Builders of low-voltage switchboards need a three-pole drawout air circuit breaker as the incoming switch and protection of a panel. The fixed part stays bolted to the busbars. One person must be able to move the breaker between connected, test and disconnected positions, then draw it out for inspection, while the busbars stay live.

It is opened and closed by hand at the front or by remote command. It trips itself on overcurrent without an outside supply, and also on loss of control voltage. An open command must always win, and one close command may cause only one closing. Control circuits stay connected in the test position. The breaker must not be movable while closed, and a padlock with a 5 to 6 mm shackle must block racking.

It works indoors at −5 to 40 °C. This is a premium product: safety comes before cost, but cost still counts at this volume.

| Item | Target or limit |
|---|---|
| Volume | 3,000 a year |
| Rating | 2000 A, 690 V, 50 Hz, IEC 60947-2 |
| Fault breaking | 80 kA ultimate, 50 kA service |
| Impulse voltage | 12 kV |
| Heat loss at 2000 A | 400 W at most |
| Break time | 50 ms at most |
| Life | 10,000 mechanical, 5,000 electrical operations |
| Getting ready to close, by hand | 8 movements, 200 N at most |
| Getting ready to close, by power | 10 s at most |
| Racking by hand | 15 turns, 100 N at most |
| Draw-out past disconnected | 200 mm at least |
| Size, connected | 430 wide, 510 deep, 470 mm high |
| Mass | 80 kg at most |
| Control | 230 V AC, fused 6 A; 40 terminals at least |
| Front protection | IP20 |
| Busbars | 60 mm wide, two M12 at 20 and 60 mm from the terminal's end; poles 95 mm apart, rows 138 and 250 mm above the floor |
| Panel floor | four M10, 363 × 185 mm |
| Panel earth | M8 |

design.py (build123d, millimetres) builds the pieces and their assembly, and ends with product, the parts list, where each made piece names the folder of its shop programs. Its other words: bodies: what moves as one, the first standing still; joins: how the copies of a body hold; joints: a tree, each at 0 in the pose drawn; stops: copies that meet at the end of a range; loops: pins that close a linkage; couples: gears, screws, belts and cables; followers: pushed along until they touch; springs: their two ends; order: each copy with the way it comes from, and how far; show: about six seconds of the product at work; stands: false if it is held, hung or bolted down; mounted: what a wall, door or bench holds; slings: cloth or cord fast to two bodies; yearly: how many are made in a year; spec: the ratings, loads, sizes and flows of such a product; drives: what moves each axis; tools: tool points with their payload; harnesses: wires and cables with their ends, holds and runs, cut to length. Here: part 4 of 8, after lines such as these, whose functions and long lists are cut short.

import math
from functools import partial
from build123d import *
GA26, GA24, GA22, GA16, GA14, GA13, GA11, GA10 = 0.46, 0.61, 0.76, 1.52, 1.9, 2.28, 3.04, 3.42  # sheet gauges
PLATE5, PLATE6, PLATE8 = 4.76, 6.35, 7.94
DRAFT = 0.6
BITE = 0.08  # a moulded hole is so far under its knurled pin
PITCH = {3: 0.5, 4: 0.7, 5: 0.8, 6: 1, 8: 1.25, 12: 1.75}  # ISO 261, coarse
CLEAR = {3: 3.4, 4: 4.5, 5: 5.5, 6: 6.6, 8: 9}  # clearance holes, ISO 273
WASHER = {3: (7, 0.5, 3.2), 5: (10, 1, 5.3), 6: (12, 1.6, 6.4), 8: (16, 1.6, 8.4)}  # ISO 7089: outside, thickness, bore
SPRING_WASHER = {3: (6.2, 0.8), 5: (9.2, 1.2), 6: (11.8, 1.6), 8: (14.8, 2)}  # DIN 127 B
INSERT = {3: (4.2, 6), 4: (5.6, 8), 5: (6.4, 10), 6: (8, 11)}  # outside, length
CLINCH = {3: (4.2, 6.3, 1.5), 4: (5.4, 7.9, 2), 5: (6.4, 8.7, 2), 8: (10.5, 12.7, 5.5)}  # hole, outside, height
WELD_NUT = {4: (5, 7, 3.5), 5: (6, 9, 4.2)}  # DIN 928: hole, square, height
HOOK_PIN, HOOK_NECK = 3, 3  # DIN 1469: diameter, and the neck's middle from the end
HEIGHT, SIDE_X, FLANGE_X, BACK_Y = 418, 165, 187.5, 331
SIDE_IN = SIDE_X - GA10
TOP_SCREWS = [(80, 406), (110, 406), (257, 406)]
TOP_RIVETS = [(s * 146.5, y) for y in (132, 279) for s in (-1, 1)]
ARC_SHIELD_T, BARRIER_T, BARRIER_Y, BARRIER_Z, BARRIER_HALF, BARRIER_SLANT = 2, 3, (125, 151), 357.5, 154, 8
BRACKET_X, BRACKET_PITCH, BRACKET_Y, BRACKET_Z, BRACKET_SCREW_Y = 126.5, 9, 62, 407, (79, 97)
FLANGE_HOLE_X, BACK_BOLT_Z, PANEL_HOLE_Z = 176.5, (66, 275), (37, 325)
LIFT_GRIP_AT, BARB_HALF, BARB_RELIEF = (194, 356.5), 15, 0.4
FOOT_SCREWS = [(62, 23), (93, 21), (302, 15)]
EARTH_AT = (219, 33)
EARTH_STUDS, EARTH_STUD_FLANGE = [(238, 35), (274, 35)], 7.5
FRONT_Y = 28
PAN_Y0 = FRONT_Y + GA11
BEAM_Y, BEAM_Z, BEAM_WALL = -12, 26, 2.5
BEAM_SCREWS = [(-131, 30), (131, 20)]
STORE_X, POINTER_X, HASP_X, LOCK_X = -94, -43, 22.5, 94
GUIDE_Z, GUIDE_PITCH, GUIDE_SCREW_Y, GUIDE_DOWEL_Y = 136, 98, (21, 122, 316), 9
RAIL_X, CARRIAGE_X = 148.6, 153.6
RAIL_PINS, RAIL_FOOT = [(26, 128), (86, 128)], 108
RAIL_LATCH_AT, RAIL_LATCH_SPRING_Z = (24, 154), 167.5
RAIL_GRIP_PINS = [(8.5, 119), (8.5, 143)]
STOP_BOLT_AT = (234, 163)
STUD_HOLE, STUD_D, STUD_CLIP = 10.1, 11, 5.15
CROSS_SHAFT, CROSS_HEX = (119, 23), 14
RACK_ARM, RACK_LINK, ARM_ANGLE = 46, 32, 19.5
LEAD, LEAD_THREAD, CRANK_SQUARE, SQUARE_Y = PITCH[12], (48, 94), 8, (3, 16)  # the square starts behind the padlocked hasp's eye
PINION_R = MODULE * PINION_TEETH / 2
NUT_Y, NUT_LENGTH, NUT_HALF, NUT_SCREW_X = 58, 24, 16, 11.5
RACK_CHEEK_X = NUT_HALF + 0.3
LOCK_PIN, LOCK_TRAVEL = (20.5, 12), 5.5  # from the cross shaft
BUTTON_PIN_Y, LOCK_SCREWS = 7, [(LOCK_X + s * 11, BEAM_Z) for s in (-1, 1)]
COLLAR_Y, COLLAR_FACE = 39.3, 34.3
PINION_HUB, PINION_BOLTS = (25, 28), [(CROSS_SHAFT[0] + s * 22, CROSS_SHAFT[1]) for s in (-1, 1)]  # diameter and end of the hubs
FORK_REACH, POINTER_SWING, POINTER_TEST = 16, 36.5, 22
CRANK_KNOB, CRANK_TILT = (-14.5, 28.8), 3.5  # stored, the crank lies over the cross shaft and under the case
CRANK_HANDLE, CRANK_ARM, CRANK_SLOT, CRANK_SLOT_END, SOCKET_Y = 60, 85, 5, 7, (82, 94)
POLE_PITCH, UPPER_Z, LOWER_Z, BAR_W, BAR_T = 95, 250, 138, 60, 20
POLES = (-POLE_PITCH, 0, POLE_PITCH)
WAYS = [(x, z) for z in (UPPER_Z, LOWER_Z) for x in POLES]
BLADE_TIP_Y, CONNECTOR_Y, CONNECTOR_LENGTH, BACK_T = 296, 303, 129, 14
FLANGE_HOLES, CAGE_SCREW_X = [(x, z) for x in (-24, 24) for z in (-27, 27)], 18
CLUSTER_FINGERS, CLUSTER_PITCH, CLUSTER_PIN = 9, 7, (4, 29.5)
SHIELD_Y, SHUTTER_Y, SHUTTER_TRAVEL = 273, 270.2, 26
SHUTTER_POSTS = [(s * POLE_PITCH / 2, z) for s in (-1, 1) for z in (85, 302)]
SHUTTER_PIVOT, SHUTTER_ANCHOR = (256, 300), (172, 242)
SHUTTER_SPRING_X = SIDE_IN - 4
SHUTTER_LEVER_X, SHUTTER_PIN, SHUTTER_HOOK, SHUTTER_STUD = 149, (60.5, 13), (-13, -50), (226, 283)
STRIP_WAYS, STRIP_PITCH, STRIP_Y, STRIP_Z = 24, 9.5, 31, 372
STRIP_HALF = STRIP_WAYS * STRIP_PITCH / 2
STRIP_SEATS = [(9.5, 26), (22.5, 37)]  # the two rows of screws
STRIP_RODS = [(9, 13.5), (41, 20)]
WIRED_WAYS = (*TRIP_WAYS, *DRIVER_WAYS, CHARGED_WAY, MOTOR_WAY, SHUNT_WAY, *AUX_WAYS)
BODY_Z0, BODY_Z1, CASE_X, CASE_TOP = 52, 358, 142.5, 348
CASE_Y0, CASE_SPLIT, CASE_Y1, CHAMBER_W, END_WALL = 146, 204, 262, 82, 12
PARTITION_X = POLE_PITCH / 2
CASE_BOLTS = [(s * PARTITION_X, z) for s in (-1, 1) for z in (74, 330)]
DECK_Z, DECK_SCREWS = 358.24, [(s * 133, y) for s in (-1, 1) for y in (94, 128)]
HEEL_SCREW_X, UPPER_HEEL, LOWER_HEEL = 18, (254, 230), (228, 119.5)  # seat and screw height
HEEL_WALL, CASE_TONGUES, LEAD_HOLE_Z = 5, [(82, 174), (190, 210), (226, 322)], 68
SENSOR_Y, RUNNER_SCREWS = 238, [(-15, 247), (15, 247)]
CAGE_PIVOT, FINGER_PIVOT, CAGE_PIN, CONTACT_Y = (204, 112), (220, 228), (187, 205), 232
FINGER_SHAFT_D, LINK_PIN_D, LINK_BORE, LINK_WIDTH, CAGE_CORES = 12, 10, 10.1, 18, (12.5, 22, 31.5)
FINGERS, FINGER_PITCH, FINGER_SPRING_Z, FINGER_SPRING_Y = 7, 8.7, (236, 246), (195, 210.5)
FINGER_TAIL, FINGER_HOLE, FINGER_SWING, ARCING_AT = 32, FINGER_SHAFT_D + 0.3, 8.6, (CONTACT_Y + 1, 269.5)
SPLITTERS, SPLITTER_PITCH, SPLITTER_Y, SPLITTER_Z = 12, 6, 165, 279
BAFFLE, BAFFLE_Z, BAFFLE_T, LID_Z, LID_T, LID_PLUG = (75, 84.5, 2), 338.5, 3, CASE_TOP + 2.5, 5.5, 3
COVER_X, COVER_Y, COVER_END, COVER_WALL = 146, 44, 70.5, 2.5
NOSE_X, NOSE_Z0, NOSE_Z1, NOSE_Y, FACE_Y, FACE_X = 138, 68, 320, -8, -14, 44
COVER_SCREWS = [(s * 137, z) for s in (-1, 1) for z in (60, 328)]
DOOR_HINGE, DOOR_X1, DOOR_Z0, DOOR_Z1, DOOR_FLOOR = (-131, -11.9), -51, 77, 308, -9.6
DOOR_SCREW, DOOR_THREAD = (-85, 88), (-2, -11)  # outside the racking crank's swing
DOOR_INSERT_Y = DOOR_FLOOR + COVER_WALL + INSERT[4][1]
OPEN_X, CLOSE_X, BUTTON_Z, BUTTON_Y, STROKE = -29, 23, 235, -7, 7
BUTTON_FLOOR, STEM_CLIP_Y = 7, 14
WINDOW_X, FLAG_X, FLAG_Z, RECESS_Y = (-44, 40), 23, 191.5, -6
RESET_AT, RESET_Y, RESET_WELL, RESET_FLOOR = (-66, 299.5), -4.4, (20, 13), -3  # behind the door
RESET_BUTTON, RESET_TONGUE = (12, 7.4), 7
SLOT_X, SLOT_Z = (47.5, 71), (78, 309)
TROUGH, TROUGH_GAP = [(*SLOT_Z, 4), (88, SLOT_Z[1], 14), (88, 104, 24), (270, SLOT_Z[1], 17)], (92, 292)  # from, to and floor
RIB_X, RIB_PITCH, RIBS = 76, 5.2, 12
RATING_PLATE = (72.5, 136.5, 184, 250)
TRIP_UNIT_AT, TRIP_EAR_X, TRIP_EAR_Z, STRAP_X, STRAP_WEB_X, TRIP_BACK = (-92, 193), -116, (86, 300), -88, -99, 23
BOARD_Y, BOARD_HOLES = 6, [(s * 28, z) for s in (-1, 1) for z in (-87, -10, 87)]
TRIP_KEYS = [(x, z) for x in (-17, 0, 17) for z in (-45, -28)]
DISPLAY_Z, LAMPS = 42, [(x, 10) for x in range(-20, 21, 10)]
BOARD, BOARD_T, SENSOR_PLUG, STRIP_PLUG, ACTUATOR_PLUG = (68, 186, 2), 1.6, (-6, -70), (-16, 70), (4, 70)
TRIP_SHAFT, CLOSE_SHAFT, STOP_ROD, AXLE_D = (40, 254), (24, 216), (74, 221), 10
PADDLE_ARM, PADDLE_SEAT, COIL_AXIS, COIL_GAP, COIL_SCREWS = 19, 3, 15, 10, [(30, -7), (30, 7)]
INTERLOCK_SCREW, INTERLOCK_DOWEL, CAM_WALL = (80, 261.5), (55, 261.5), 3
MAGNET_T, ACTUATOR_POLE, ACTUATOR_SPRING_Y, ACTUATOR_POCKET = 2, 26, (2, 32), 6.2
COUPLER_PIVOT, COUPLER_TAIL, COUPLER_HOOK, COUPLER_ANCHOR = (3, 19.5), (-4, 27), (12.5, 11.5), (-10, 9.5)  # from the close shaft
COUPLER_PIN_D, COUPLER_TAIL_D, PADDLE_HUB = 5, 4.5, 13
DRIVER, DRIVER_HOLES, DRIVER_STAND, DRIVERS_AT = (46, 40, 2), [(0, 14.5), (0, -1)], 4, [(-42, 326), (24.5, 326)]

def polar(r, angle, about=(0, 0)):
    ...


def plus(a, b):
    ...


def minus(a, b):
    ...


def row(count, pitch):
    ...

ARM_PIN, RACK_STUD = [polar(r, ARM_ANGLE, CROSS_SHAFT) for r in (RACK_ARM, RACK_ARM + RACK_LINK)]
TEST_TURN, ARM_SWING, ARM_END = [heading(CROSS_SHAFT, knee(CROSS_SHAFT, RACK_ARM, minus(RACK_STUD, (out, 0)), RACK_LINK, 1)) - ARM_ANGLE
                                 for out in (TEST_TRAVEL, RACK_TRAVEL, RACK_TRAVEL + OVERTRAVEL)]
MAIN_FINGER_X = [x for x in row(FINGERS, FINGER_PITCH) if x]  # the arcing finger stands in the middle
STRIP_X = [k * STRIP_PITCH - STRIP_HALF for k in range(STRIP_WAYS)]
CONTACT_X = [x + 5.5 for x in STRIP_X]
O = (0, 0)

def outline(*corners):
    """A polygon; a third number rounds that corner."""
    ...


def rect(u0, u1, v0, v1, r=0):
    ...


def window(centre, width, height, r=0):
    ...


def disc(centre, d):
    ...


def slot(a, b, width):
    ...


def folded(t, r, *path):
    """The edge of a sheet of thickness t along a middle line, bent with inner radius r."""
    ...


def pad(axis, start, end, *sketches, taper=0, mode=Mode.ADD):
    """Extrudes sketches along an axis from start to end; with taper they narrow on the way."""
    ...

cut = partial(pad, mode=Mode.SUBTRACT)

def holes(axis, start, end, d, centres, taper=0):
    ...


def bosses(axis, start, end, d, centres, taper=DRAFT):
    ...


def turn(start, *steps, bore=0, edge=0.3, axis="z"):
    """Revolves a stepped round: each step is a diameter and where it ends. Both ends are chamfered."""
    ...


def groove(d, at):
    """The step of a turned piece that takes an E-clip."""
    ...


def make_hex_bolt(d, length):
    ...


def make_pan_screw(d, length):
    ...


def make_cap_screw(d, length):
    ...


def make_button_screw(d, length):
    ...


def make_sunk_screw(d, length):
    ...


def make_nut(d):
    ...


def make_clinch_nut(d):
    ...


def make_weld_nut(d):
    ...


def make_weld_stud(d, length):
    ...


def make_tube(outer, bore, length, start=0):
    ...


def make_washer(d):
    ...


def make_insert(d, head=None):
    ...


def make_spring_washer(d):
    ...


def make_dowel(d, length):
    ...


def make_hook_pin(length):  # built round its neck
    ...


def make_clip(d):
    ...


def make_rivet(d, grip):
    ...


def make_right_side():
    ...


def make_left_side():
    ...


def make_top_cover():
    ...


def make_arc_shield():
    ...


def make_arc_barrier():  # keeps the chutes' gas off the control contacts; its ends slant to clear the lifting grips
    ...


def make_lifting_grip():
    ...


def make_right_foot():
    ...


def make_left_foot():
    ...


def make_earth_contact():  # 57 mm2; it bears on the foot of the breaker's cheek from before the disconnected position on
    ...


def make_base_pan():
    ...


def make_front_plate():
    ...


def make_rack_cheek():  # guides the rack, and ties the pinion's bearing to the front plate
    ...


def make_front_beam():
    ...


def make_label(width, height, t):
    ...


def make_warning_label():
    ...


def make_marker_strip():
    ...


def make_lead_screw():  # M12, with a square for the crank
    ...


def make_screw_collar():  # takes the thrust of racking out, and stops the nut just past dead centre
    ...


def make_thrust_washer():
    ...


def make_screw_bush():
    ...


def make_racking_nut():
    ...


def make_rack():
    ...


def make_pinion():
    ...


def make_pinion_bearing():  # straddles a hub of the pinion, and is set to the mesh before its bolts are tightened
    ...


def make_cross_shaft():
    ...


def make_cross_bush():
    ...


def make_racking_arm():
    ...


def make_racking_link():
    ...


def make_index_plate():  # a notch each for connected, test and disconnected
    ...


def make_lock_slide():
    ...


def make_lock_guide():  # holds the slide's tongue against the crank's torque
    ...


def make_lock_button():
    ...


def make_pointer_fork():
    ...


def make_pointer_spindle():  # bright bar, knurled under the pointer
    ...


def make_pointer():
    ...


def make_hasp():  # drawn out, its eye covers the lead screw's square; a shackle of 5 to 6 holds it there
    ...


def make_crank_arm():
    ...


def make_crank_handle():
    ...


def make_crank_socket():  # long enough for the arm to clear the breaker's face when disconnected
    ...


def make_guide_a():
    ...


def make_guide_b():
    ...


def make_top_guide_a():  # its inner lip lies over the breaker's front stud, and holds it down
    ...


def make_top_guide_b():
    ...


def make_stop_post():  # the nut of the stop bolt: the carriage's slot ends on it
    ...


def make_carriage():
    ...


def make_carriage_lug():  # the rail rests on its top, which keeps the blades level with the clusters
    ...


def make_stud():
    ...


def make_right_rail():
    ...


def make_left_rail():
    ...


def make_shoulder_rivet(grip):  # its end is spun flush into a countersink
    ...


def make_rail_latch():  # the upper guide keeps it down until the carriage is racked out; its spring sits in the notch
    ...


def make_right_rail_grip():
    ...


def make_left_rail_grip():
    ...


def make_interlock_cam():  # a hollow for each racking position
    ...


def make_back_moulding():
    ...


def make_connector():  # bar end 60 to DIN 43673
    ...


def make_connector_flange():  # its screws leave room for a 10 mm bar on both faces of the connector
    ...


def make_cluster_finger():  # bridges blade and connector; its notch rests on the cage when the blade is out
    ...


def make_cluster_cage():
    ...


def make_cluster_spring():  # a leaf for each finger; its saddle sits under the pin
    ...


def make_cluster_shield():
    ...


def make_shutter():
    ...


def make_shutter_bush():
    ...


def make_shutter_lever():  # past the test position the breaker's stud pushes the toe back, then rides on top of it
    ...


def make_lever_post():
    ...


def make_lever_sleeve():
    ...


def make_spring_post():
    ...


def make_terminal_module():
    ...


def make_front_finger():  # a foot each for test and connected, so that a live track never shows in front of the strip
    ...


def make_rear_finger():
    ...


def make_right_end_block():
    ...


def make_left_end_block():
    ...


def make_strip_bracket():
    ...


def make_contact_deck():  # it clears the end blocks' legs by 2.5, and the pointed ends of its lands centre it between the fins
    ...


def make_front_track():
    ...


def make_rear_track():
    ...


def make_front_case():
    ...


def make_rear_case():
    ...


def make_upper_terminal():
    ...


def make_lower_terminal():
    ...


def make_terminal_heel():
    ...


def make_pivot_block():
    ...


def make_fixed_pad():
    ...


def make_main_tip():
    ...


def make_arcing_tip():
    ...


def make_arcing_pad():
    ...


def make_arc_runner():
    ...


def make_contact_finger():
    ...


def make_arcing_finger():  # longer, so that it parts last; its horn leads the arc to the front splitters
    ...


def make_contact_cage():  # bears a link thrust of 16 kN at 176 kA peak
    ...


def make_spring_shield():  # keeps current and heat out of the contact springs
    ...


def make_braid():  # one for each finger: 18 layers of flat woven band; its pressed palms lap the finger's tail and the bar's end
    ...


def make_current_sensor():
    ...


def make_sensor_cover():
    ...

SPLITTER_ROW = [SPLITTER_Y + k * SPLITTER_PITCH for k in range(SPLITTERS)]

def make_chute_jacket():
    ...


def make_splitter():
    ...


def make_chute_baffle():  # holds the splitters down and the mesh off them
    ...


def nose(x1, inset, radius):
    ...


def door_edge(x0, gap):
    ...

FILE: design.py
def make_front_cover():
    w, lean = COVER_WALL, math.tan(math.radians(DRAFT))
    root = -(COVER_Y - NOSE_Y) * lean
    hx, hy = DOOR_HINGE
    buttons, back = [(OPEN_X, BUTTON_Z), (CLOSE_X, BUTTON_Z)], RECESS_Y + w
    recesses = [(BUTTON_Z - 13.5, BUTTON_Z + 14), (FLAG_Z - 7.5, FLAG_Z + 8.5)]
    with BuildPart() as p:
        pad("y", COVER_END - 0.2, COVER_Y, rect(-COVER_X, COVER_X, BODY_Z0, BODY_Z1, 4), taper=DRAFT)
        pad("y", COVER_Y, NOSE_Y, nose(NOSE_X, root, 14), taper=DRAFT)
        pad("y", NOSE_Y, FACE_Y, nose(FACE_X, 0, 13), taper=DRAFT)
        fillet(p.faces().sort_by(Axis.Y)[0].edges(), 3)
        cut("y", COVER_END, COVER_Y + w, rect(w - COVER_X, COVER_X - w, BODY_Z0 + w, BODY_Z1 - w, 1.5), taper=DRAFT)
        cut("y", COVER_Y + w, NOSE_Y + w, nose(NOSE_X, root + w, 14), taper=DRAFT)
        cut("y", NOSE_Y + w, FACE_Y + w, nose(FACE_X, w, 13), taper=DRAFT)
        # behind the face: door seat, recesses, button wells, the handle's trough and the screws' bosses
        pad("y", FACE_Y + w, DOOR_FLOOR + w, rect(-136.5, DOOR_X1 + 2.8, DOOR_Z0 - 3.3, DOOR_Z1 + 3.3), taper=DRAFT)
        pad("y", FACE_Y + w, back, *[rect(WINDOW_X[0] - w, WINDOW_X[1] + w, z0 - 4, z1 + w) for z0, z1 in recesses], taper=DRAFT)
        pad("y", back, BUTTON_FLOOR + 2, *[window(c, 31, 28, 2) for c in buttons], taper=DRAFT)
        bosses("y", BUTTON_FLOOR + 2, STEM_CLIP_Y, 10.5, buttons)
        pad("y", DOOR_FLOOR + w, RESET_FLOOR + w, window(RESET_AT, RESET_WELL[0] + 4, RESET_WELL[1] + 4, 6), taper=DRAFT)
        for z0, z1, floor in TROUGH:
            pad("y", NOSE_Y + w, floor + 2, rect(SLOT_X[0] - 2, SLOT_X[1] + 2, z0 - 2, z1 + 2), taper=DRAFT)
        bosses("y", DOOR_FLOOR + w, DOOR_INSERT_Y, 12, [DOOR_SCREW])
        bosses("y", COVER_Y + w, COVER_END, 14, COVER_SCREWS)
        # door seat, the trip unit's window, the sockets of the hinge pins and the reset button's well
        cut("y", DOOR_FLOOR, FACE_Y, door_edge(hx - 2.4, 0.3), taper=-DRAFT)
        cut("y", DOOR_FLOOR, DOOR_FLOOR + w, window(TRIP_UNIT_AT, 68, 186, 3))
        cut("z", DOOR_Z0 - 6.4, DOOR_Z0, slot(DOOR_HINGE, (hx, 0), 2.1))
        cut("z", DOOR_Z1, DOOR_Z1 + 6.4, slot(DOOR_HINGE, (hx, 0), 2.1))
        holes("y", DOOR_FLOOR, DOOR_FLOOR + w, CLEAR[4], [DOOR_SCREW])
        holes("y", DOOR_INSERT_Y, DOOR_FLOOR + w, INSERT[4][0], [DOOR_SCREW], DRAFT)
        cut("y", DOOR_FLOOR, RESET_FLOOR, window(RESET_AT, *RESET_WELL, 4), taper=2)
        cut("y", RESET_FLOOR, RESET_FLOOR + w, window(RESET_AT, RESET_BUTTON[0] + 0.5, RESET_BUTTON[1] + 0.5, 2.2), taper=DRAFT)
        # recesses with a bevelled sill
        for z0, z1 in recesses:
            cut("y", FACE_Y, RECESS_Y, rect(*WINDOW_X, z0, z1), taper=1)
            cut("x", *WINDOW_X, outline((FACE_Y, z0 - 3), (FACE_Y + 3.2, z0 + 0.2), (FACE_Y, z0 + 0.2)))
        cut("y", RECESS_Y, BUTTON_FLOOR, *[window(c, 26.8, 23.8, 1) for c in buttons], taper=DRAFT)
        holes("y", BUTTON_FLOOR, STEM_CLIP_Y, 6.3, buttons, DRAFT)
        cut("y", RECESS_Y, RECESS_Y + 0.4, *[window((-3, BUTTON_Z + z), 20, 1.4) for z in row(5, 4)])
        cut("y", RECESS_Y, back, *[window((s * FLAG_X, FLAG_Z), 20, 13) for s in (-1, 1)])
        # the handle's trough, open where the handle passes
        for z0, z1, floor in TROUGH:
            cut("y", NOSE_Y, floor, rect(*SLOT_X, z0, z1), taper=DRAFT)
        cut("y", COVER_Y, NOSE_Y, rect(SLOT_X[0] + 0.7, SLOT_X[1] - 0.7, *TROUGH_GAP), taper=DRAFT)
        # ribbed field
        flutes = []
        for x in (RIB_X + k * RIB_PITCH for k in range(RIBS)):
            short = 2 + 14 - math.sqrt(14**2 - max(x + 1 - (NOSE_X - 14), 0) ** 2)
            flutes += [rect(x - 0.9, x + 0.9, NOSE_Z0 + short, RATING_PLATE[2] - 1), rect(x - 0.9, x + 0.9, RATING_PLATE[3] + 1, NOSE_Z1 - short)]
        cut("y", NOSE_Y, NOSE_Y + 0.6, *flutes)
        holes("y", COVER_Y, COVER_END - 3, 9.2, COVER_SCREWS, DRAFT)
        holes("y", COVER_END - 3, COVER_END, CLEAR[4], COVER_SCREWS)
    return p.part


def make_flag_pane():  # shuts both flag windows
    return make_label(2 * FLAG_X + 28, 19, 0.8)


def make_door():
    hx, hy = DOOR_HINGE
    with BuildPart() as p:
        pad("y", FACE_Y, FACE_Y + 2.1, door_edge(hx, 0))
        pad("z", DOOR_Z0, DOOR_Z1, disc(DOOR_HINGE, 4.2))
        pad("y", FACE_Y + 2.1, DOOR_FLOOR, disc(DOOR_SCREW, 8.5))
        holes("y", FACE_Y, DOOR_FLOOR, CLEAR[4], [DOOR_SCREW], -DRAFT)
        holes("z", DOOR_Z0, DOOR_Z0 + 3, 2 - BITE, [DOOR_HINGE])
        holes("z", DOOR_Z1, DOOR_Z1 - 3, 2 - BITE, [DOOR_HINGE])
    return p.part


def make_door_screw():  # M4, with a hole for a seal
    with BuildPart() as p:
        turn(DOOR_THREAD[1], (4, 0), (9, 2.5), (5.5, 10), (10.5, 14), edge=0.5)
        holes("x", -4, 4, 2, [(0, 6.5)])
    return p.part


def make_push_button():
    with BuildPart() as p:
        pad("y", 7, 0, window(O, 26, 23, 1.5), taper=DRAFT)
        fillet(p.faces().sort_by(Axis.Y)[0].edges(), 0.8)
        cut("y", 7, 2, window(O, 22.4, 19.4, 1), taper=DRAFT)
        bosses("y", 2, 7, 7.5, [O])
        holes("y", 7, 2, 4, [O])
    return p.part


def button_stem(end, tip):
    with BuildPart() as p:
        turn(2, (4.04, 7), (6, STEM_CLIP_Y - BUTTON_Y), groove(5, STEM_CLIP_Y - BUTTON_Y), (6, end - BUTTON_Y - 4), (tip, end - BUTTON_Y), edge=0.5, axis="y")
    return p.part


def make_open_stem():
    return button_stem(TRIP_SHAFT[0] + PADDLE_SEAT, 4)


def make_close_stem():
    return button_stem(CLOSE_SHAFT[0] + COUPLER_PIVOT[0] - COUPLER_PIN_D / 2, 5)


def make_trip_strap():
    x, front, rear = STRAP_WEB_X, TRIP_BACK + GA14 / 2, CASE_Y0 - GA14 / 2
    with BuildPart() as p:
        pad("z", -10, 10, folded(GA14, GA14, (TRIP_EAR_X - 10, front), (x, front), (x, rear), (STRAP_X + 8, rear)))
        holes("y", TRIP_BACK, TRIP_BACK + GA14, CLINCH[4][0], [(TRIP_EAR_X, 0)])
        holes("y", CASE_Y0 - GA14, CASE_Y0, CLEAR[4], [(STRAP_X, 0)])
    return p.part


def make_trip_case():
    ears, seat = [minus((TRIP_EAR_X, z), TRIP_UNIT_AT) for z in TRIP_EAR_Z], BOARD_Y + BOARD_T
    with BuildPart() as p:
        pad("y", -4.5, TRIP_BACK, window(O, 76, 194, 4), slot(*ears, 16), taper=DRAFT)
        cut("y", -4.5, TRIP_BACK - 2, window(O, 72, 190, 2), taper=DRAFT)
        cut("y", -4.5, TRIP_BACK - 2.5, slot(*ears, 12) - window(O, 76, 194), taper=DRAFT)
        bosses("y", TRIP_BACK - 2, seat, 9.5, BOARD_HOLES)
        holes("y", TRIP_BACK, seat + 2, 6.5, BOARD_HOLES, DRAFT)
        holes("y", seat, seat + 2, 3.2, BOARD_HOLES)
        holes("y", TRIP_BACK, TRIP_BACK - 2.5, CLEAR[4], ears)
        cut("y", TRIP_BACK, TRIP_BACK - 2, window(SENSOR_PLUG, 40, 14, 2), window(STRIP_PLUG, 30, 14, 2), window(ACTUATOR_PLUG, 20, 14, 2))
    return p.part


def make_trip_face():
    with BuildPart() as p:
        pad("y", -4.5, -6.5, window(O, 76, 194, 4))
        bosses("y", -4.5, BOARD_Y, 6.5, BOARD_HOLES)
        pad("y", -4.5, BOARD_Y - 1.2, *[window((0, z), 48, 1.6) for z in (-51.8, -21.2)], taper=DRAFT)  # hold the keypad down
        holes("y", BOARD_Y, -3, 2.35, BOARD_HOLES, DRAFT)
        cut("y", -4.5, -6.5, window((0, DISPLAY_Z), 50, 30, 1), *[window(c, 11.5, 9.5, 2) for c in TRIP_KEYS])
        holes("y", -4.5, -6.5, 3.2, LAMPS)
    return p.part


def bare_board(size, screw_holes):
    with BuildPart() as p:
        pad("z", 0, BOARD_T, window(O, *size))
        holes("z", 0, BOARD_T, 3.2, screw_holes)
    return p.part


def make_trip_board():
    return bare_board(BOARD, BOARD_HOLES)


def make_driver_board():
    return bare_board(DRIVER, DRIVER_HOLES)


def make_keypad():  # each key stands on a web, with a carbon pill over its pad
    with BuildPart() as p:
        pad("y", BOARD_Y, BOARD_Y - 1.2, rect(-25, 25, -53, -20, 2))
        pad("y", BOARD_Y - 1.2, -8, *[window(c, 11.2, 9.2, 2) for c in TRIP_KEYS], taper=DRAFT)
        cut("y", BOARD_Y, BOARD_Y - 0.7, *[window(c, 14, 12, 3) for c in TRIP_KEYS])
    return p.part


def make_display():
    with BuildPart() as p:
        pad("y", BOARD_Y, -4.3, window((0, DISPLAY_Z), 56, 36, 1))
    return p.part


# ---------------------------------------------------------------- parts list
WAY = {"+x": (1, 0, 0), "-x": (-1, 0, 0), "+y": (0, 1, 0), "-y": (0, -1, 0), "+z": (0, 0, 1), "-z": (0, 0, -1)}
PIECES, MAKERS, PLACES, BODIES, SPRINGS, COIL_SPRINGS = {}, {}, {}, {"cradle": []}, [], {}
HERE = [Location()]
SIDES = ("right", "left")


def at(x, y, z, way="+z", side=None):
    """A place whose z axis points along way; an E-clip's mouth looks toward side."""
    return Plane((x, y, z), x_dir=WAY[side or ("+x" if "z" in way else "-z")], z_dir=WAY[way]).location


def pivot(x, centre, angle=0):
    return Location((x, *centre), (angle, 0, 0))


def both(x, centres, inward=False):
    """Places on the right side, then on the left, with z pointing out of the product or into it."""
    return [at(s * x, *c, "+x" if (s > 0) != inward else "-x") for s in (1, -1) for c in centres]


def pair(x, t, centre=O):
    """Places for a flat piece, t thick, on the right and on the left."""
    return [pivot(x, centre), pivot(-x - t, centre)]


def copies(*names):
    return [f"{name}-{k + 1}" for name in names for k in range(len(PLACES[name]))]


def listed(name, make, places, body, entry):
    PIECES[name], MAKERS[name], PLACES[name] = entry, make, places
    bodies = [body] if isinstance(body, str) else body
    for k, copy in enumerate(copies(name) if bodies else []):
        BODIES.setdefault(bodies[k * len(bodies) // len(places)], []).append(copy)


def made(name, make, stuff, places=HERE, body="cradle", **more):
    listed(name, make, places, body, {"folder": name.lower().replace(" ", "_"), "material": stuff[0], "finish": stuff[1], **more})


def bought(name, what, make, places, body="cradle", **more):
    listed(name, make, places, body, {"bought": what, **more})


def thread(male, d, start, end):
    return {"male": male, "d": d, "pitch": PITCH[d], "from": start, "to": end}


def screws(name, standard, d, length, places, body="cradle"):
    make = {"ISO4017": make_hex_bolt, "ISO7045": make_pan_screw, "ISO4762": make_cap_screw, "ISO7380": make_button_screw,
            "ISO10642": make_sunk_screw}[standard]
    bought(name, f"{standard} M{d}x{length}", partial(make, d, length), places, body)


def locked(name, d, places, body="cradle"):
    """Lays a plain washer and a spring washer on each place, and gives the seats on top of them."""
    t = WASHER[d][1]
    bought(f"{name} washer", f"ISO7089 M{d}", partial(make_washer, d), places, body)
    bought(f"{name} lock washer", f"spring lock washer DIN 127 B{d}", partial(make_spring_washer, d), [place * Pos(0, 0, t) for place in places],
           body, material="spring steel", finish="zinc steel")
    return [place * Pos(0, 0, t + SPRING_WASHER[d][1]) for place in places]


def bolts(name, d, length, places):
    screws(f"{name} bolt", "ISO4017", d, length, locked(name, d, places))


def dowels(name, d, length, places, body="cradle"):
    bought(name, f"ISO2338 {d}x{length}", partial(make_dowel, d, length), places, body)

def hard_dowels(name, d, length, places, body):
    bought(name, f"hardened dowel pin ISO 8734 {d}x{length}", partial(make_dowel, d, length), places, body, material="bearing steel 100Cr6", finish="steel")


def clinch_nuts(name, d, places, body="cradle"):
    bought(name, f"CLINCH M{d}", partial(make_clinch_nut, d), places, body)


def weld_nuts(name, d, places, host, body="cradle"):
    """They take the finish of their host, which is coated after welding."""
    bought(name, f"square weld nut DIN 928 M{d}", partial(make_weld_nut, d), places, body,
           material=WELDABLE[0], finish=host[1], threads=[thread(False, d, [0, 0, 0], [0, 0, WELD_NUT[d][2]])])


def hook_pins(name, length, places, body):
    bought(name, f"grooved pin with neck DIN 1469 C {HOOK_PIN}x{length}", partial(make_hook_pin, length), places, body,
           material=TURNED[0], finish=TURNED[1])


def rivets(name, grip, places, body):
    made(name, partial(make_shoulder_rivet, grip), WELDABLE, places, body, folder="shoulder_rivet" if grip == PLATE5 else "short_rivet", set=True)


def clips(name, d, places, body):
    bought(name, f"DIN6799 {d}", partial(make_clip, d), [place * Pos(0, 0, 0.02) for place in places], body)


def studs(name, places, body, mouth):
    """Pivots that are welded into a plate, each with its clip."""
    made(f"{name} stud", make_stud, STRONG, places, body, folder="stud")
    clips(f"{name} stud clip", 9, [at(*(place * Pos(0, 0, STUD_CLIP)).position, way, mouth) for place, way in zip(places, ("+x", "-x"))], body)


def inserts(name, d, places, body="cradle", host="thermosets"):
    length = INSERT[d][1]
    bought(name, f"knurled brass press-in insert for {host} M{d} x {length}", partial(make_insert, d), places, body,
           material="brass C360", finish="brass", threads=[thread(False, d, [0, 0, 0], [0, 0, -length])])


def springs(name, wire, outer, coils, free, ends, posts=None):
    """Coil springs, each given as body, point, body, point. With posts (their diameters) they are hooked, and pull."""
    places = []
    for k, (first, a, second, b) in enumerate(ends):
        a, b = Vector(a), Vector(b)
        way = (b - a).normalized()
        if posts:
            a, b = a + way * posts[0] / 2, b - way * posts[1] / 2
        places.append(Plane(a, z_dir=way).location)
        SPRINGS.append({"copy": f"{name}-{k + 1}", "from": [first, list(a)], "to": [second, list(b)]})
    fitted = round((b - a).length, 2)
    COIL_SPRINGS[name] = {"wire": wire, "outer": outer, "active_coils": coils, "free_length": free, "fitted_length": fitted,
                          "ends": "hooks" if posts else "closed"}
    made(name, partial(make_tube, outer, outer - 2 * wire, fitted), ("spring steel", "blackened steel"), places, [])


def tripping_spring(name, free, coil, body):
    """The spring that throws a plunger off its core."""
    plunger, core = [(coil * Pos(0, y, 0)).position for y in ACTUATOR_SPRING_Y]
    springs(name, 0.8, 6, 28, free, [("breaker", core, body, plunger)])


def sided(body):
    return [f"{side} {body}" for side in SIDES]


def poled(body):
    return [f"{body} {k}" for k in "ABC"]


PAINTED, PLATED, STRONG = ("steel DC01", "#46555f paint"), ("steel DC01", "zinc steel"), ("structural steel S355", "zinc steel")
YELLOW, TURNED, WELDABLE = ("steel DC01", "#a39a78 zinc steel"), ("free-cutting steel 11SMnPb30", "zinc steel"), ("cold-heading steel C10C", "zinc steel")
HARD, SHAFT, BRONZE = ("alloy steel 42CrMo4", "blackened steel"), ("steel C45", "zinc steel"), ("phosphor bronze", "phosphor bronze")
BLACKENED, POLE_STEEL = ("steel DC01", "blackened steel"), (TURNED[0], "nickel")
TOUGH, FRAME_STEEL = (HARD[0], "zinc steel"), (STRONG[0], "blackened steel")
COPPER, STAINLESS, LAMINATE = ("copper ETP", "silver"), ("stainless steel 304", "stainless steel 304"), ("GPO-3 laminate", "#8c2a22 plastic")
BLACK, NYLON, THERMOSET = ("PC-ABS V0", "#19191b plastic"), ("PA6-GF30 V0", "#15171b plastic"), ("BMC", "#17171a plastic")
LONG_FIBRE = ("SMC", THERMOSET[1])  # 50% glass by weight

# Cradle frame
made("Right side", make_right_side, PAINTED)
made("Left side", make_left_side, PAINTED)
made("Top cover", make_top_cover, PAINTED)
made("Arc shield", make_arc_shield, LAMINATE)
made("Arc barrier", make_arc_barrier, ("pultruded GRP", LAMINATE[1]))
bought("Barrier rivet", "RIVET 3x6.52", partial(make_rivet, 3, GA16 + ARC_SHIELD_T + BARRIER_T), [at(*c, HEIGHT) for c in TOP_RIVETS[:2]])
bought("Shield rivet", "RIVET 3x3.52", partial(make_rivet, 3, GA16 + ARC_SHIELD_T), [at(*c, HEIGHT) for c in TOP_RIVETS[2:]])
screws("Top screw", "ISO7045", 5, 10, locked("Top", 5, both(SIDE_X, TOP_SCREWS)))
clinch_nuts("Top nut", 5, both(SIDE_IN - GA16, TOP_SCREWS, inward=True))
made("Lifting grip", make_lifting_grip, BLACK, [Location((s * SIDE_X, *LIFT_GRIP_AT), (0, 0, 90 - s * 90)) for s in (1, -1)])
made("Right foot", make_right_foot, YELLOW)
made("Left foot", make_left_foot, YELLOW)
bolts("Foot", 6, 20, both(SIDE_X + GA11, FOOT_SCREWS))
bought("Foot nut", "ISO4032 M6", partial(make_nut, 6), both(SIDE_IN - GA13, FOOT_SCREWS, inward=True))
bolts("Earth", 8, 30, both(SIDE_X, [EARTH_AT])[:1])  # takes the panel's earth bar, up to 12 thick, and holds nothing else
made("Earth contact", make_earth_contact, ("copper CuCr1Zr", "tin"))
bought("Earth nut", "self-clinching steel nut for M8 bolts, hole 10.5", partial(make_clinch_nut, 8), [at(SIDE_IN - GA14, *EARTH_AT, "-x")],
       material=SHAFT[0], finish=SHAFT[1], threads=[thread(False, 8, [0, 0, -0.9], [0, 0, CLINCH[8][2]])])
bought("Earth stud", "weld stud ISO 13918 PT M6x12", partial(make_weld_stud, 6, 12), [at(SIDE_IN, *c, "-x") for c in EARTH_STUDS],
       material=WELDABLE[0], finish="copper", threads=[thread(True, 6, [0, 0, 1], [0, 0, 12])])
bought("Earth stud nut", "ISO4032 M6", partial(make_nut, 6), locked("Earth stud", 6, [at(SIDE_IN - GA14, *c, "-x") for c in EARTH_STUDS]))
made("Base pan", make_base_pan, YELLOW)
made("Front plate", make_front_plate, YELLOW)
weld_nuts("Plate nut", 4, [at(x, PAN_Y0, z, "+y") for x, z in BEAM_SCREWS + LOCK_SCREWS], YELLOW)
made("Rack cheek", make_rack_cheek, ("mild steel S235", YELLOW[1]), pair(RACK_CHEEK_X, PLATE6))
made("Front beam", make_front_beam, BLACK)
screws("Beam screw", "ISO7045", 4, 10, [at(x, FRONT_Y - 3, z, "-y") for x, z in BEAM_SCREWS])
made("Warning label", make_warning_label, ("polyester film", "#d9b90f plastic"), [Location((62.5, BEAM_Y, 24.5))])

# Racking drive
NUT_TRAVEL = math.radians(ARM_SWING) * PINION_R
FORK_X, FORK_Y = POINTER_X - FORK_REACH, CROSS_SHAFT[0] - FORK_REACH
POINTER_AT = Location((POINTER_X, 0, BEAM_Z), (0, POINTER_SWING, 0))
made("Lead screw", make_lead_screw, ("steel C45", "blackened steel"), [Location((0, 0, BEAM_Z))], "lead screw",
     threads=[thread(True, 12, *[[0, y, 0] for y in LEAD_THREAD])])
made("Screw bush", make_screw_bush, BRONZE, [at(0, FRONT_Y, BEAM_Z, "+y")])
made("Thrust washer", make_thrust_washer, BRONZE, [at(0, PAN_Y0, BEAM_Z, "+y")])
made("Screw collar", make_screw_collar, TURNED, [Location((0, COLLAR_Y, BEAM_Z))], "lead screw")
hard_dowels("Collar pin", 5, 20, [at(0, COLLAR_Y, BEAM_Z - 10)], "lead screw")
made("Racking nut", make_racking_nut, BRONZE, [Location((0, NUT_Y, BEAM_Z))], "rack",
     threads=[thread(False, 12, [0, -NUT_LENGTH / 2, 0], [0, NUT_LENGTH / 2, 0])])
made("Rack", make_rack, TOUGH, body="rack")
screws("Nut screw", "ISO4762", 4, 30, [at(s * NUT_SCREW_X, NUT_Y, BEAM_Z + 7) for s in (1, -1)], "rack")
made("Cross shaft", make_cross_shaft, TOUGH, [pivot(0, CROSS_SHAFT)], "cross shaft")
made("Pinion", make_pinion, TOUGH, [pivot(0, CROSS_SHAFT)], "cross shaft")
bought("Pinion screw", "ISO4026 M4x5", partial(make_tube, 4, 0, 5, -5), [at(17, CROSS_SHAFT[0], CROSS_SHAFT[1] + CROSS_HEX / 2 + 5)], "cross shaft")
made("Pinion bearing", make_pinion_bearing, BRONZE, pair(RACK_CHEEK_X + PLATE6, PLATE5, CROSS_SHAFT))
bolts("Pinion", 6, 14, both(RACK_CHEEK_X + PLATE6 + PLATE5, PINION_BOLTS))
made("Racking arm", make_racking_arm, STRONG, pair(CARRIAGE_X - PLATE5, PLATE5, CROSS_SHAFT), "cross shaft")
studs("Arm", both(CARRIAGE_X, [ARM_PIN]), "cross shaft", "-z")
made("Racking link", make_racking_link, STRONG, [place * Rot(ARM_ANGLE, 0, 0) for place in pair(CARRIAGE_X + 0.2, PLATE5, ARM_PIN)], sided("link"))
made("Index plate", make_index_plate, TOUGH, [pivot(LOCK_X - PLATE5 / 2 + x, CROSS_SHAFT) for x in row(2, GA11 + PLATE5 + 0.6)], "cross shaft")
made("Pointer fork", make_pointer_fork, PLATED, [pivot(FORK_X, CROSS_SHAFT)], "cross shaft")
made("Cross bush", make_cross_bush, BRONZE, both(SIDE_X - 6, [CROSS_SHAFT]))
made("Lock slide", make_lock_slide, TOUGH, [Location((LOCK_X, 0, 0))], "lock")
hard_dowels("Lock pin", 4, 12, [at(LOCK_X - 6, *plus(CROSS_SHAFT, LOCK_PIN), "+x")], "lock")
made("Lock guide", make_lock_guide, STRONG)
screws("Lock screw", "ISO4762", 4, 10, [at(x, FRONT_Y - GA11, z, "-y") for x, z in LOCK_SCREWS])
made("Lock button", make_lock_button, ("PC-ABS V0", "#d2302a plastic"), [Location((LOCK_X, 0, BEAM_Z))], "lock")
dowels("Button pin", 2, 10, [at(LOCK_X - 5, BUTTON_PIN_Y, BEAM_Z, "+x")], "lock")
springs("Lock spring", 0.8, 9.5, 5, 18, [("cradle", (LOCK_X, FRONT_Y - GA11, BEAM_Z), "lock", (LOCK_X, 12, BEAM_Z))])
made("Pointer spindle", make_pointer_spindle, TURNED, [POINTER_AT], "pointer")
made("Pointer", make_pointer, ("PC-ABS V0", "#77797a plastic"), [POINTER_AT], "pointer")
clips("Pointer clip", 5, [at(POINTER_X, FRONT_Y - 0.85, BEAM_Z, "+y")], "pointer")
dowels("Pointer pin", 3, 26, [POINTER_AT * at(3, FORK_Y, 0, "-x")], "pointer")
made("Padlock hasp", make_hasp, BLACKENED, [Location((0, 0, BEAM_Z))], "hasp")
CRANK_HINGES = [pivot(STORE_X, polar(d, CRANK_TILT, CRANK_KNOB), CRANK_TILT) for d in (CRANK_HANDLE + CRANK_ARM, CRANK_HANDLE)]
CRANK_OUT = (0, *polar(-1, CRANK_TILT))
made("Crank socket", make_crank_socket, SHAFT, CRANK_HINGES[:1], "crank")
made("Crank arm", make_crank_arm, STRONG, CRANK_HINGES[1:], "crank arm")
made("Crank handle", make_crank_handle, SHAFT, [CRANK_HINGES[1] * Rot(0, 0, 180)], "crank handle")
dowels("Crank hinge pin", 4, 12, [place * Pos(0, 0, -6) for place in CRANK_HINGES], ["crank", "crank handle"])

# Guides and rails
GUIDE_LOW, GUIDE_HIGH = Location((0, 0, GUIDE_Z - GUIDE_PITCH / 2)), Location((0, 0, GUIDE_Z + GUIDE_PITCH / 2), (0, 180, 0))
BRIGHT = ("mild steel S235", "zinc steel")
made("Guide bar A", make_guide_a, BRIGHT, [GUIDE_LOW])
made("Guide bar B", make_guide_b, BRIGHT, [GUIDE_LOW])
made("Top guide A", make_top_guide_a, BRIGHT, [GUIDE_HIGH])
made("Top guide B", make_top_guide_b, BRIGHT, [GUIDE_HIGH])
bolts("Guide", 6, 14, both(SIDE_X, [(y, GUIDE_Z + z) for z in row(2, GUIDE_PITCH) for y in GUIDE_SCREW_Y]))
dowels("Guide dowel", 6, 14, both(SIDE_X + 0.6, [(GUIDE_DOWEL_Y, GUIDE_Z + z) for z in row(2, GUIDE_PITCH)], inward=True))
bolts("Stop", 8, 14, both(SIDE_X, [STOP_BOLT_AT]))
made("Stop post", make_stop_post, WELDABLE, both(SIDE_IN, [STOP_BOLT_AT], inward=True))
made("Carriage", make_carriage, STRONG, pair(CARRIAGE_X, PLATE5), sided("carriage"))
made("Carriage lug", make_carriage_lug, STRONG, pair(CARRIAGE_X - PLATE5, PLATE5, RACK_STUD), sided("carriage"))
studs("Racking", both(CARRIAGE_X, [RACK_STUD]), sided("carriage"), "-z")
made("Right rail", make_right_rail, STRONG, [pivot(RAIL_X, O)], "right rail")
made("Left rail", make_left_rail, STRONG, [pivot(-RAIL_X, O)], "left rail")
rivets("Rail rivet", PLATE5, both(CARRIAGE_X, RAIL_PINS, inward=True), sided("carriage"))
studs("Latch", both(RAIL_X + PLATE5, [RAIL_LATCH_AT]), sided("rail"), "-z")
made("Rail latch", make_rail_latch, STRONG, pair(CARRIAGE_X, PLATE5, RAIL_LATCH_AT), sided("latch"))
made("Right rail grip", make_right_rail_grip, BLACK, body="right rail")
made("Left rail grip", make_left_rail_grip, BLACK, body="left rail")
dowels("Rail grip pin", 3, 10, both(RAIL_X - 2, RAIL_GRIP_PINS), sided("rail"))
springs("Rail latch spring", 0.5, 4.6, 13, 23, [(f"{side} rail", (s * (CARRIAGE_X + PLATE5 / 2), 3.5, RAIL_LATCH_SPRING_Z), f"{side} latch",
                                                 (s * (CARRIAGE_X + PLATE5 / 2), RAIL_LATCH_AT[0] - 2, RAIL_LATCH_SPRING_Z)) for side, s in zip(SIDES, (1, -1))])
made("Interlock cam", make_interlock_cam, ("acetal (POM)", "#3a3a3c plastic"))
bolts("Cam", 5, 16, both(SIDE_X, [INTERLOCK_SCREW])[:1])
bought("Cam nut", "ISO4032 M5", partial(make_nut, 5), [at(SIDE_IN - CAM_WALL, *INTERLOCK_SCREW, "-x", "+y")])
dowels("Cam dowel", 5, 10, [at(SIDE_X + 0.4, *INTERLOCK_DOWEL, "-x")])

# Back, clusters and shutter
CLUSTERS = [Location((x, CONNECTOR_Y, z)) for x, z in WAYS]
JAWS = [c * Rot(0, a, 0) for c in CLUSTERS for a in (0, 180)]
FLANGE_SCREWS = [plus(way, c) for way in WAYS for c in FLANGE_HOLES]
BACK_BOLTS = [(s * FLANGE_HOLE_X, z) for s in (1, -1) for z in BACK_BOLT_Z]
made("Back moulding", make_back_moulding, THERMOSET)
bolts("Back", 8, 35, [at(x, BACK_Y - GA10, z, "-y") for x, z in BACK_BOLTS])
bought("Back nut washer", "ISO7089 M8", partial(make_washer, 8), [at(x, BACK_Y + BACK_T, z, "+y") for x, z in BACK_BOLTS])
bought("Back nut", "ISO4032 M8", partial(make_nut, 8), [place * Pos(0, 0, WASHER[8][1]) for place in PLACES["Back nut washer"]])
made("Connector", make_connector, COPPER, CLUSTERS)
made("Connector flange", make_connector_flange, COPPER, [Location((x, BACK_Y + BACK_T, z)) for x, z in WAYS])
bought("Flange insert", "headed knurled brass press-in insert for thermosets M6 x 11, head 12", partial(make_insert, 6, head=(12, 2)),
       [at(x, BACK_Y + BACK_T - INSERT[6][1], z, "-y") for x, z in FLANGE_SCREWS],  # the screws pull their heads against the moulding
       material="brass C360", finish="brass", threads=[thread(False, 6, [0, 0, 2], [0, 0, -INSERT[6][1]])])
screws("Flange screw", "ISO4762", 6, 16, [at(x, BACK_Y + BACK_T + PLATE6, z, "+y") for x, z in FLANGE_SCREWS])
made("Cluster cage", make_cluster_cage, STAINLESS, CLUSTERS)
made("Cluster finger", make_cluster_finger, COPPER, [jaw * Pos(x, 0, 0) for jaw in JAWS for x in row(CLUSTER_FINGERS, CLUSTER_PITCH)])
made("Cluster spring", make_cluster_spring, ("stainless spring steel 301", "stainless steel 304"), [jaw * Pos(0, *CLUSTER_PIN) for jaw in JAWS], flexible=True)
dowels("Cluster pin", 5, 70, [jaw * at(-35, *CLUSTER_PIN, "+x") for jaw in JAWS])
screws("Cluster screw", "ISO7045", 4, 8, [c * at(s * CAGE_SCREW_X, -GA16, 0, "-y") for c in CLUSTERS for s in (-1, 1)])
made("Cluster shield", make_cluster_shield, LAMINATE)
inserts("Shutter insert", 4, [at(x, SHIELD_Y + 2, z, "-y") for x, z in SHUTTER_POSTS])
made("Shutter bush", make_shutter_bush, ("acetal (POM)", "white plastic"), [at(x, SHIELD_Y, z, "-y") for x, z in SHUTTER_POSTS])
screws("Shutter screw", "ISO7045", 4, 12, [at(x, SHIELD_Y - 4.6, z, "-y") for x, z in SHUTTER_POSTS])
made("Shutter", make_shutter, ("PC V0", "#8c2a22 plastic"), body="shutter")
made("Shutter lever", make_shutter_lever, PLATED, pair(SHUTTER_LEVER_X, GA11, SHUTTER_PIVOT), sided("lever"))
dowels("Shutter pin", 5, 12, both(SHUTTER_LEVER_X + GA11, [plus(SHUTTER_PIVOT, SHUTTER_PIN)], inward=True), sided("lever"))
hook_pins("Lever hook pin", 12, both(SHUTTER_SPRING_X, [plus(SHUTTER_PIVOT, SHUTTER_HOOK)]), sided("lever"))
made("Lever post", make_lever_post, TURNED, both(SIDE_IN, [SHUTTER_PIVOT], inward=True))
made("Lever sleeve", make_lever_sleeve, TURNED, both(SIDE_IN, [SHUTTER_PIVOT], inward=True))
bolts("Lever", 8, 20, both(SIDE_X, [SHUTTER_PIVOT]))
made("Spring post", make_spring_post, TURNED, both(SIDE_IN, [SHUTTER_ANCHOR], inward=True))
bolts("Post", 6, 14, both(SIDE_X, [SHUTTER_ANCHOR]))
springs("Shutter spring", 0.7, 7, 42, 40, [("cradle", (neck.position.X, *SHUTTER_ANCHOR), f"{side} lever", neck.position)
                                          for side, neck in zip(SIDES, PLACES["Lever hook pin"])], posts=(10, HOOK_PIN))

# Control terminals
STRIP_AT = (STRIP_Y, STRIP_Z)
LEAF = ("phosphor bronze", "silver")
made("Terminal module", make_terminal_module, NYLON, [pivot(x, STRIP_AT) for x in STRIP_X])
made("Front finger", make_front_finger, LEAF, [pivot(x, STRIP_AT) for x in CONTACT_X], flexible=True)
made("Rear finger", make_rear_finger, LEAF, [pivot(x, STRIP_AT) for x in CONTACT_X], flexible=True)
screws("Terminal screw", "ISO7045", 3, 6, [at(x, STRIP_Y + y, STRIP_Z + z + GA24 / 2) for x in CONTACT_X for y, z in STRIP_SEATS])
bought("Terminal nut", "ISO4032 M3", partial(make_nut, 3), [at(x, STRIP_Y + y, STRIP_Z + z - GA24 / 2, "-z") for x in CONTACT_X for y, z in STRIP_SEATS])
made("Right end block", make_right_end_block, NYLON, [pivot(STRIP_HALF, STRIP_AT)])
made("Left end block", make_left_end_block, NYLON, [pivot(-STRIP_HALF, STRIP_AT)])
made("Marker strip", make_marker_strip, ("PC V0", "#454b52 plastic"), [Location((0, STRIP_Y, STRIP_Z + 17.5))])
bought("Strip rod", "ROD M3x238", partial(make_tube, 3, 0, 238, -238), [at(119, *plus(STRIP_AT, c), "+x") for c in STRIP_RODS])
bought("Strip nut", "ISO4032 M3", partial(make_nut, 3), both(STRIP_HALF + 2, [plus(STRIP_AT, c) for c in STRIP_RODS]))
made("Strip bracket", make_strip_bracket, BLACKENED, [Location((s * BRACKET_X, 0, 0)) for s in (1, -1)])
screws("Bracket screw", "ISO7045", 4, 8, [at(s * (BRACKET_X + BRACKET_PITCH / 2), y, HEIGHT) for s in (1, -1) for y in BRACKET_SCREW_Y])
weld_nuts("Bracket top nut", 4, [screw * at(0, 0, -GA16 - GA13, "-z") for screw in PLACES["Bracket screw"]], BLACKENED)
bought("Strip washer", "ISO7089 M5", partial(make_washer, 5),
       [at(s * (BRACKET_X - BRACKET_PITCH / 2), BRACKET_Y - 4, BRACKET_Z, "-y") for s in (1, -1)])
screws("Strip screw", "ISO7045", 5, 12, [place * Pos(0, 0, WASHER[5][1]) for place in PLACES["Strip washer"]])
weld_nuts("Bracket nut", 5, [at(place.position.X, BRACKET_Y + GA13, BRACKET_Z, "+y") for place in PLACES["Strip washer"]], BLACKENED)
made("Contact deck", make_contact_deck, NYLON, body="breaker")
made("Front track", make_front_track, ("brass C260", "silver"), [pivot(CONTACT_X[k], O) for k in WIRED_WAYS], "breaker")
made("Rear track", make_rear_track, ("brass C260", "silver"), PLACES["Front track"], "breaker")
screws("Deck screw", "ISO7045", 4, 10, [at(*c, DECK_Z + 3) for c in DECK_SCREWS], "breaker")

# Case and poles
FINGER_X = [x + u for x in POLES for u in MAIN_FINGER_X]
ALL_FINGERS = [(x + u, f"cage {k}", f"fingers {k}" if u else f"arcing finger {k}") for k, x in zip("ABC", POLES) for u in row(FINGERS, FINGER_PITCH)]
made("Front case", make_front_case, THERMOSET, body="breaker")
made("Rear case", make_rear_case, THERMOSET, body="breaker")
inserts("Case insert", 6, [at(x, CASE_SPLIT, z, "+y") for x, z in CASE_BOLTS], "breaker")
bought("Case washer", "ISO7089 M6", partial(make_washer, 6), [at(x, CASE_Y1 - 7, z, "+y") for x, z in CASE_BOLTS], "breaker")
screws("Case screw", "ISO4762", 6, 60, [place * Pos(0, 0, WASHER[6][1]) for place in PLACES["Case washer"]], "breaker")
made("Upper terminal", make_upper_terminal, COPPER, [Location((x, 0, UPPER_Z)) for x in POLES], "breaker")
made("Lower terminal", make_lower_terminal, COPPER, [Location((x, 0, LOWER_Z)) for x in POLES], "breaker")
made("Terminal heel", make_terminal_heel, COPPER, [pivot(x, UPPER_HEEL) for x in POLES], "breaker")
made("Pivot block", make_pivot_block, COPPER, [pivot(x, CAGE_PIVOT) for x in POLES], "breaker")
bought("Heel washer", "ISO7089 M6", MAKERS["Case washer"],
       [at(x + s * HEEL_SCREW_X, y + HEEL_WALL, z, "+y") for y, z in (UPPER_HEEL, LOWER_HEEL) for x in POLES for s in (-1, 1)], "breaker")
screws("Heel screw", "ISO7380", 6, 20, [place * Pos(0, 0, WASHER[6][1]) for place in PLACES["Heel washer"]], "breaker")
made("Fixed pad", make_fixed_pad, ("silver contact AgSnO2", "silver"), [Location((x, CONTACT_Y, UPPER_Z - 2)) for x in POLES], "breaker")
made("Arc runner", make_arc_runner, ("steel DC01", "nickel"), [Location((x, 0, UPPER_Z + BAR_T / 2)) for x in POLES], "breaker")
ARC_PROOF = ("tungsten-copper contact", "copper")
made("Arcing pad", make_arcing_pad, ARC_PROOF, [pivot(x, ARCING_AT) for x in POLES], "breaker")
screws("Runner screw", "ISO7045", 4, 10, [at(x + u, y, UPPER_Z + BAR_T / 2 + GA13) for x in POLES for u, y in RUNNER_SCREWS], "breaker")
made("Contact cage", make_contact_cage, LONG_FIBRE, [pivot(x, CAGE_PIVOT) for x in POLES], poled("cage"))
dowels("Cage pivot", 8, 80, [at(x - 40, *CAGE_PIVOT, "+x") for x in POLES], "breaker")
hard_dowels("Finger shaft", FINGER_SHAFT_D, 75, [at(x - 37.5, *FINGER_PIVOT, "+x") for x in POLES], poled("cage"))
hard_dowels("Cage pin", LINK_PIN_D, 60, [at(x - 30, *CAGE_PIN, "+x") for x in POLES], poled("cage"))
made("Contact finger", make_contact_finger, COPPER, [pivot(x, FINGER_PIVOT) for x in FINGER_X], poled("fingers"))
made("Main tip", make_main_tip, ("silver contact AgNi", "silver"), [Location((x, CONTACT_Y - 3, UPPER_Z - 2)) for x in FINGER_X], poled("fingers"))
made("Arcing finger", make_arcing_finger, COPPER, [pivot(x, FINGER_PIVOT) for x in POLES], poled("arcing finger"))
made("Arcing tip", make_arcing_tip, ARC_PROOF, [pivot(x, minus(ARCING_AT, (3, 0))) for x in POLES], poled("arcing finger"))
made("Spring shield", make_spring_shield, ("aramid paper", "#e6dcc0 plastic"),
     [Location((x, FINGER_SPRING_Y[1], FINGER_PIVOT[1])) for x, _, _ in ALL_FINGERS], [body for _, _, body in ALL_FINGERS])
springs("Contact spring", 1.2, 7, 6, 20.2, [(cage, (x, FINGER_SPRING_Y[0], z), body, (x, FINGER_SPRING_Y[1], z))
                                            for x, cage, body in ALL_FINGERS for z in FINGER_SPRING_Z])
bought("Braid", "flexible connector of flat copper braid, 100 mm2, 350 A, pressed palms", make_braid, [pivot(x, FINGER_PIVOT) for x, _, _ in ALL_FINGERS], "breaker",
       material="woven copper webbing", finish="copper", grams=47)
bought("Current sensor", "potted current transformer 2000 A with air-core measuring coil, window 61 x 21", make_current_sensor,
       [Location((x, SENSOR_Y, LOWER_Z)) for x in POLES], "breaker", material="cast epoxy", finish="#202024 plastic", grams=260)
made("Sensor cover", make_sensor_cover, LAMINATE, [Location((0, CASE_Y1, LOWER_Z))], "breaker")
inserts("Sensor insert", 4, [at(s * PARTITION_X, CASE_Y1, LOWER_Z, "+y") for s in (-1, 1)], "breaker")
screws("Sensor screw", "ISO7045", 4, 8, [at(s * PARTITION_X, CASE_Y1 + 1.5, LOWER_Z, "+y") for s in (-1, 1)], "breaker")
made("Chute jacket", make_chute_jacket, ("BMC", "#8a8a84 plastic"), [Location((x, 0, 0)) for x in POLES], "breaker")
made("Splitter", make_splitter, ("steel DC01", "nickel"), [Location((x, y, SPLITTER_Z)) for x in POLES for y in SPLITTER_ROW], "breaker")
made("Chute baffle", make_chute_baffle, THERMOSET, [Location((x, 0, BAFFLE_Z)) for x in POLES], "breaker")
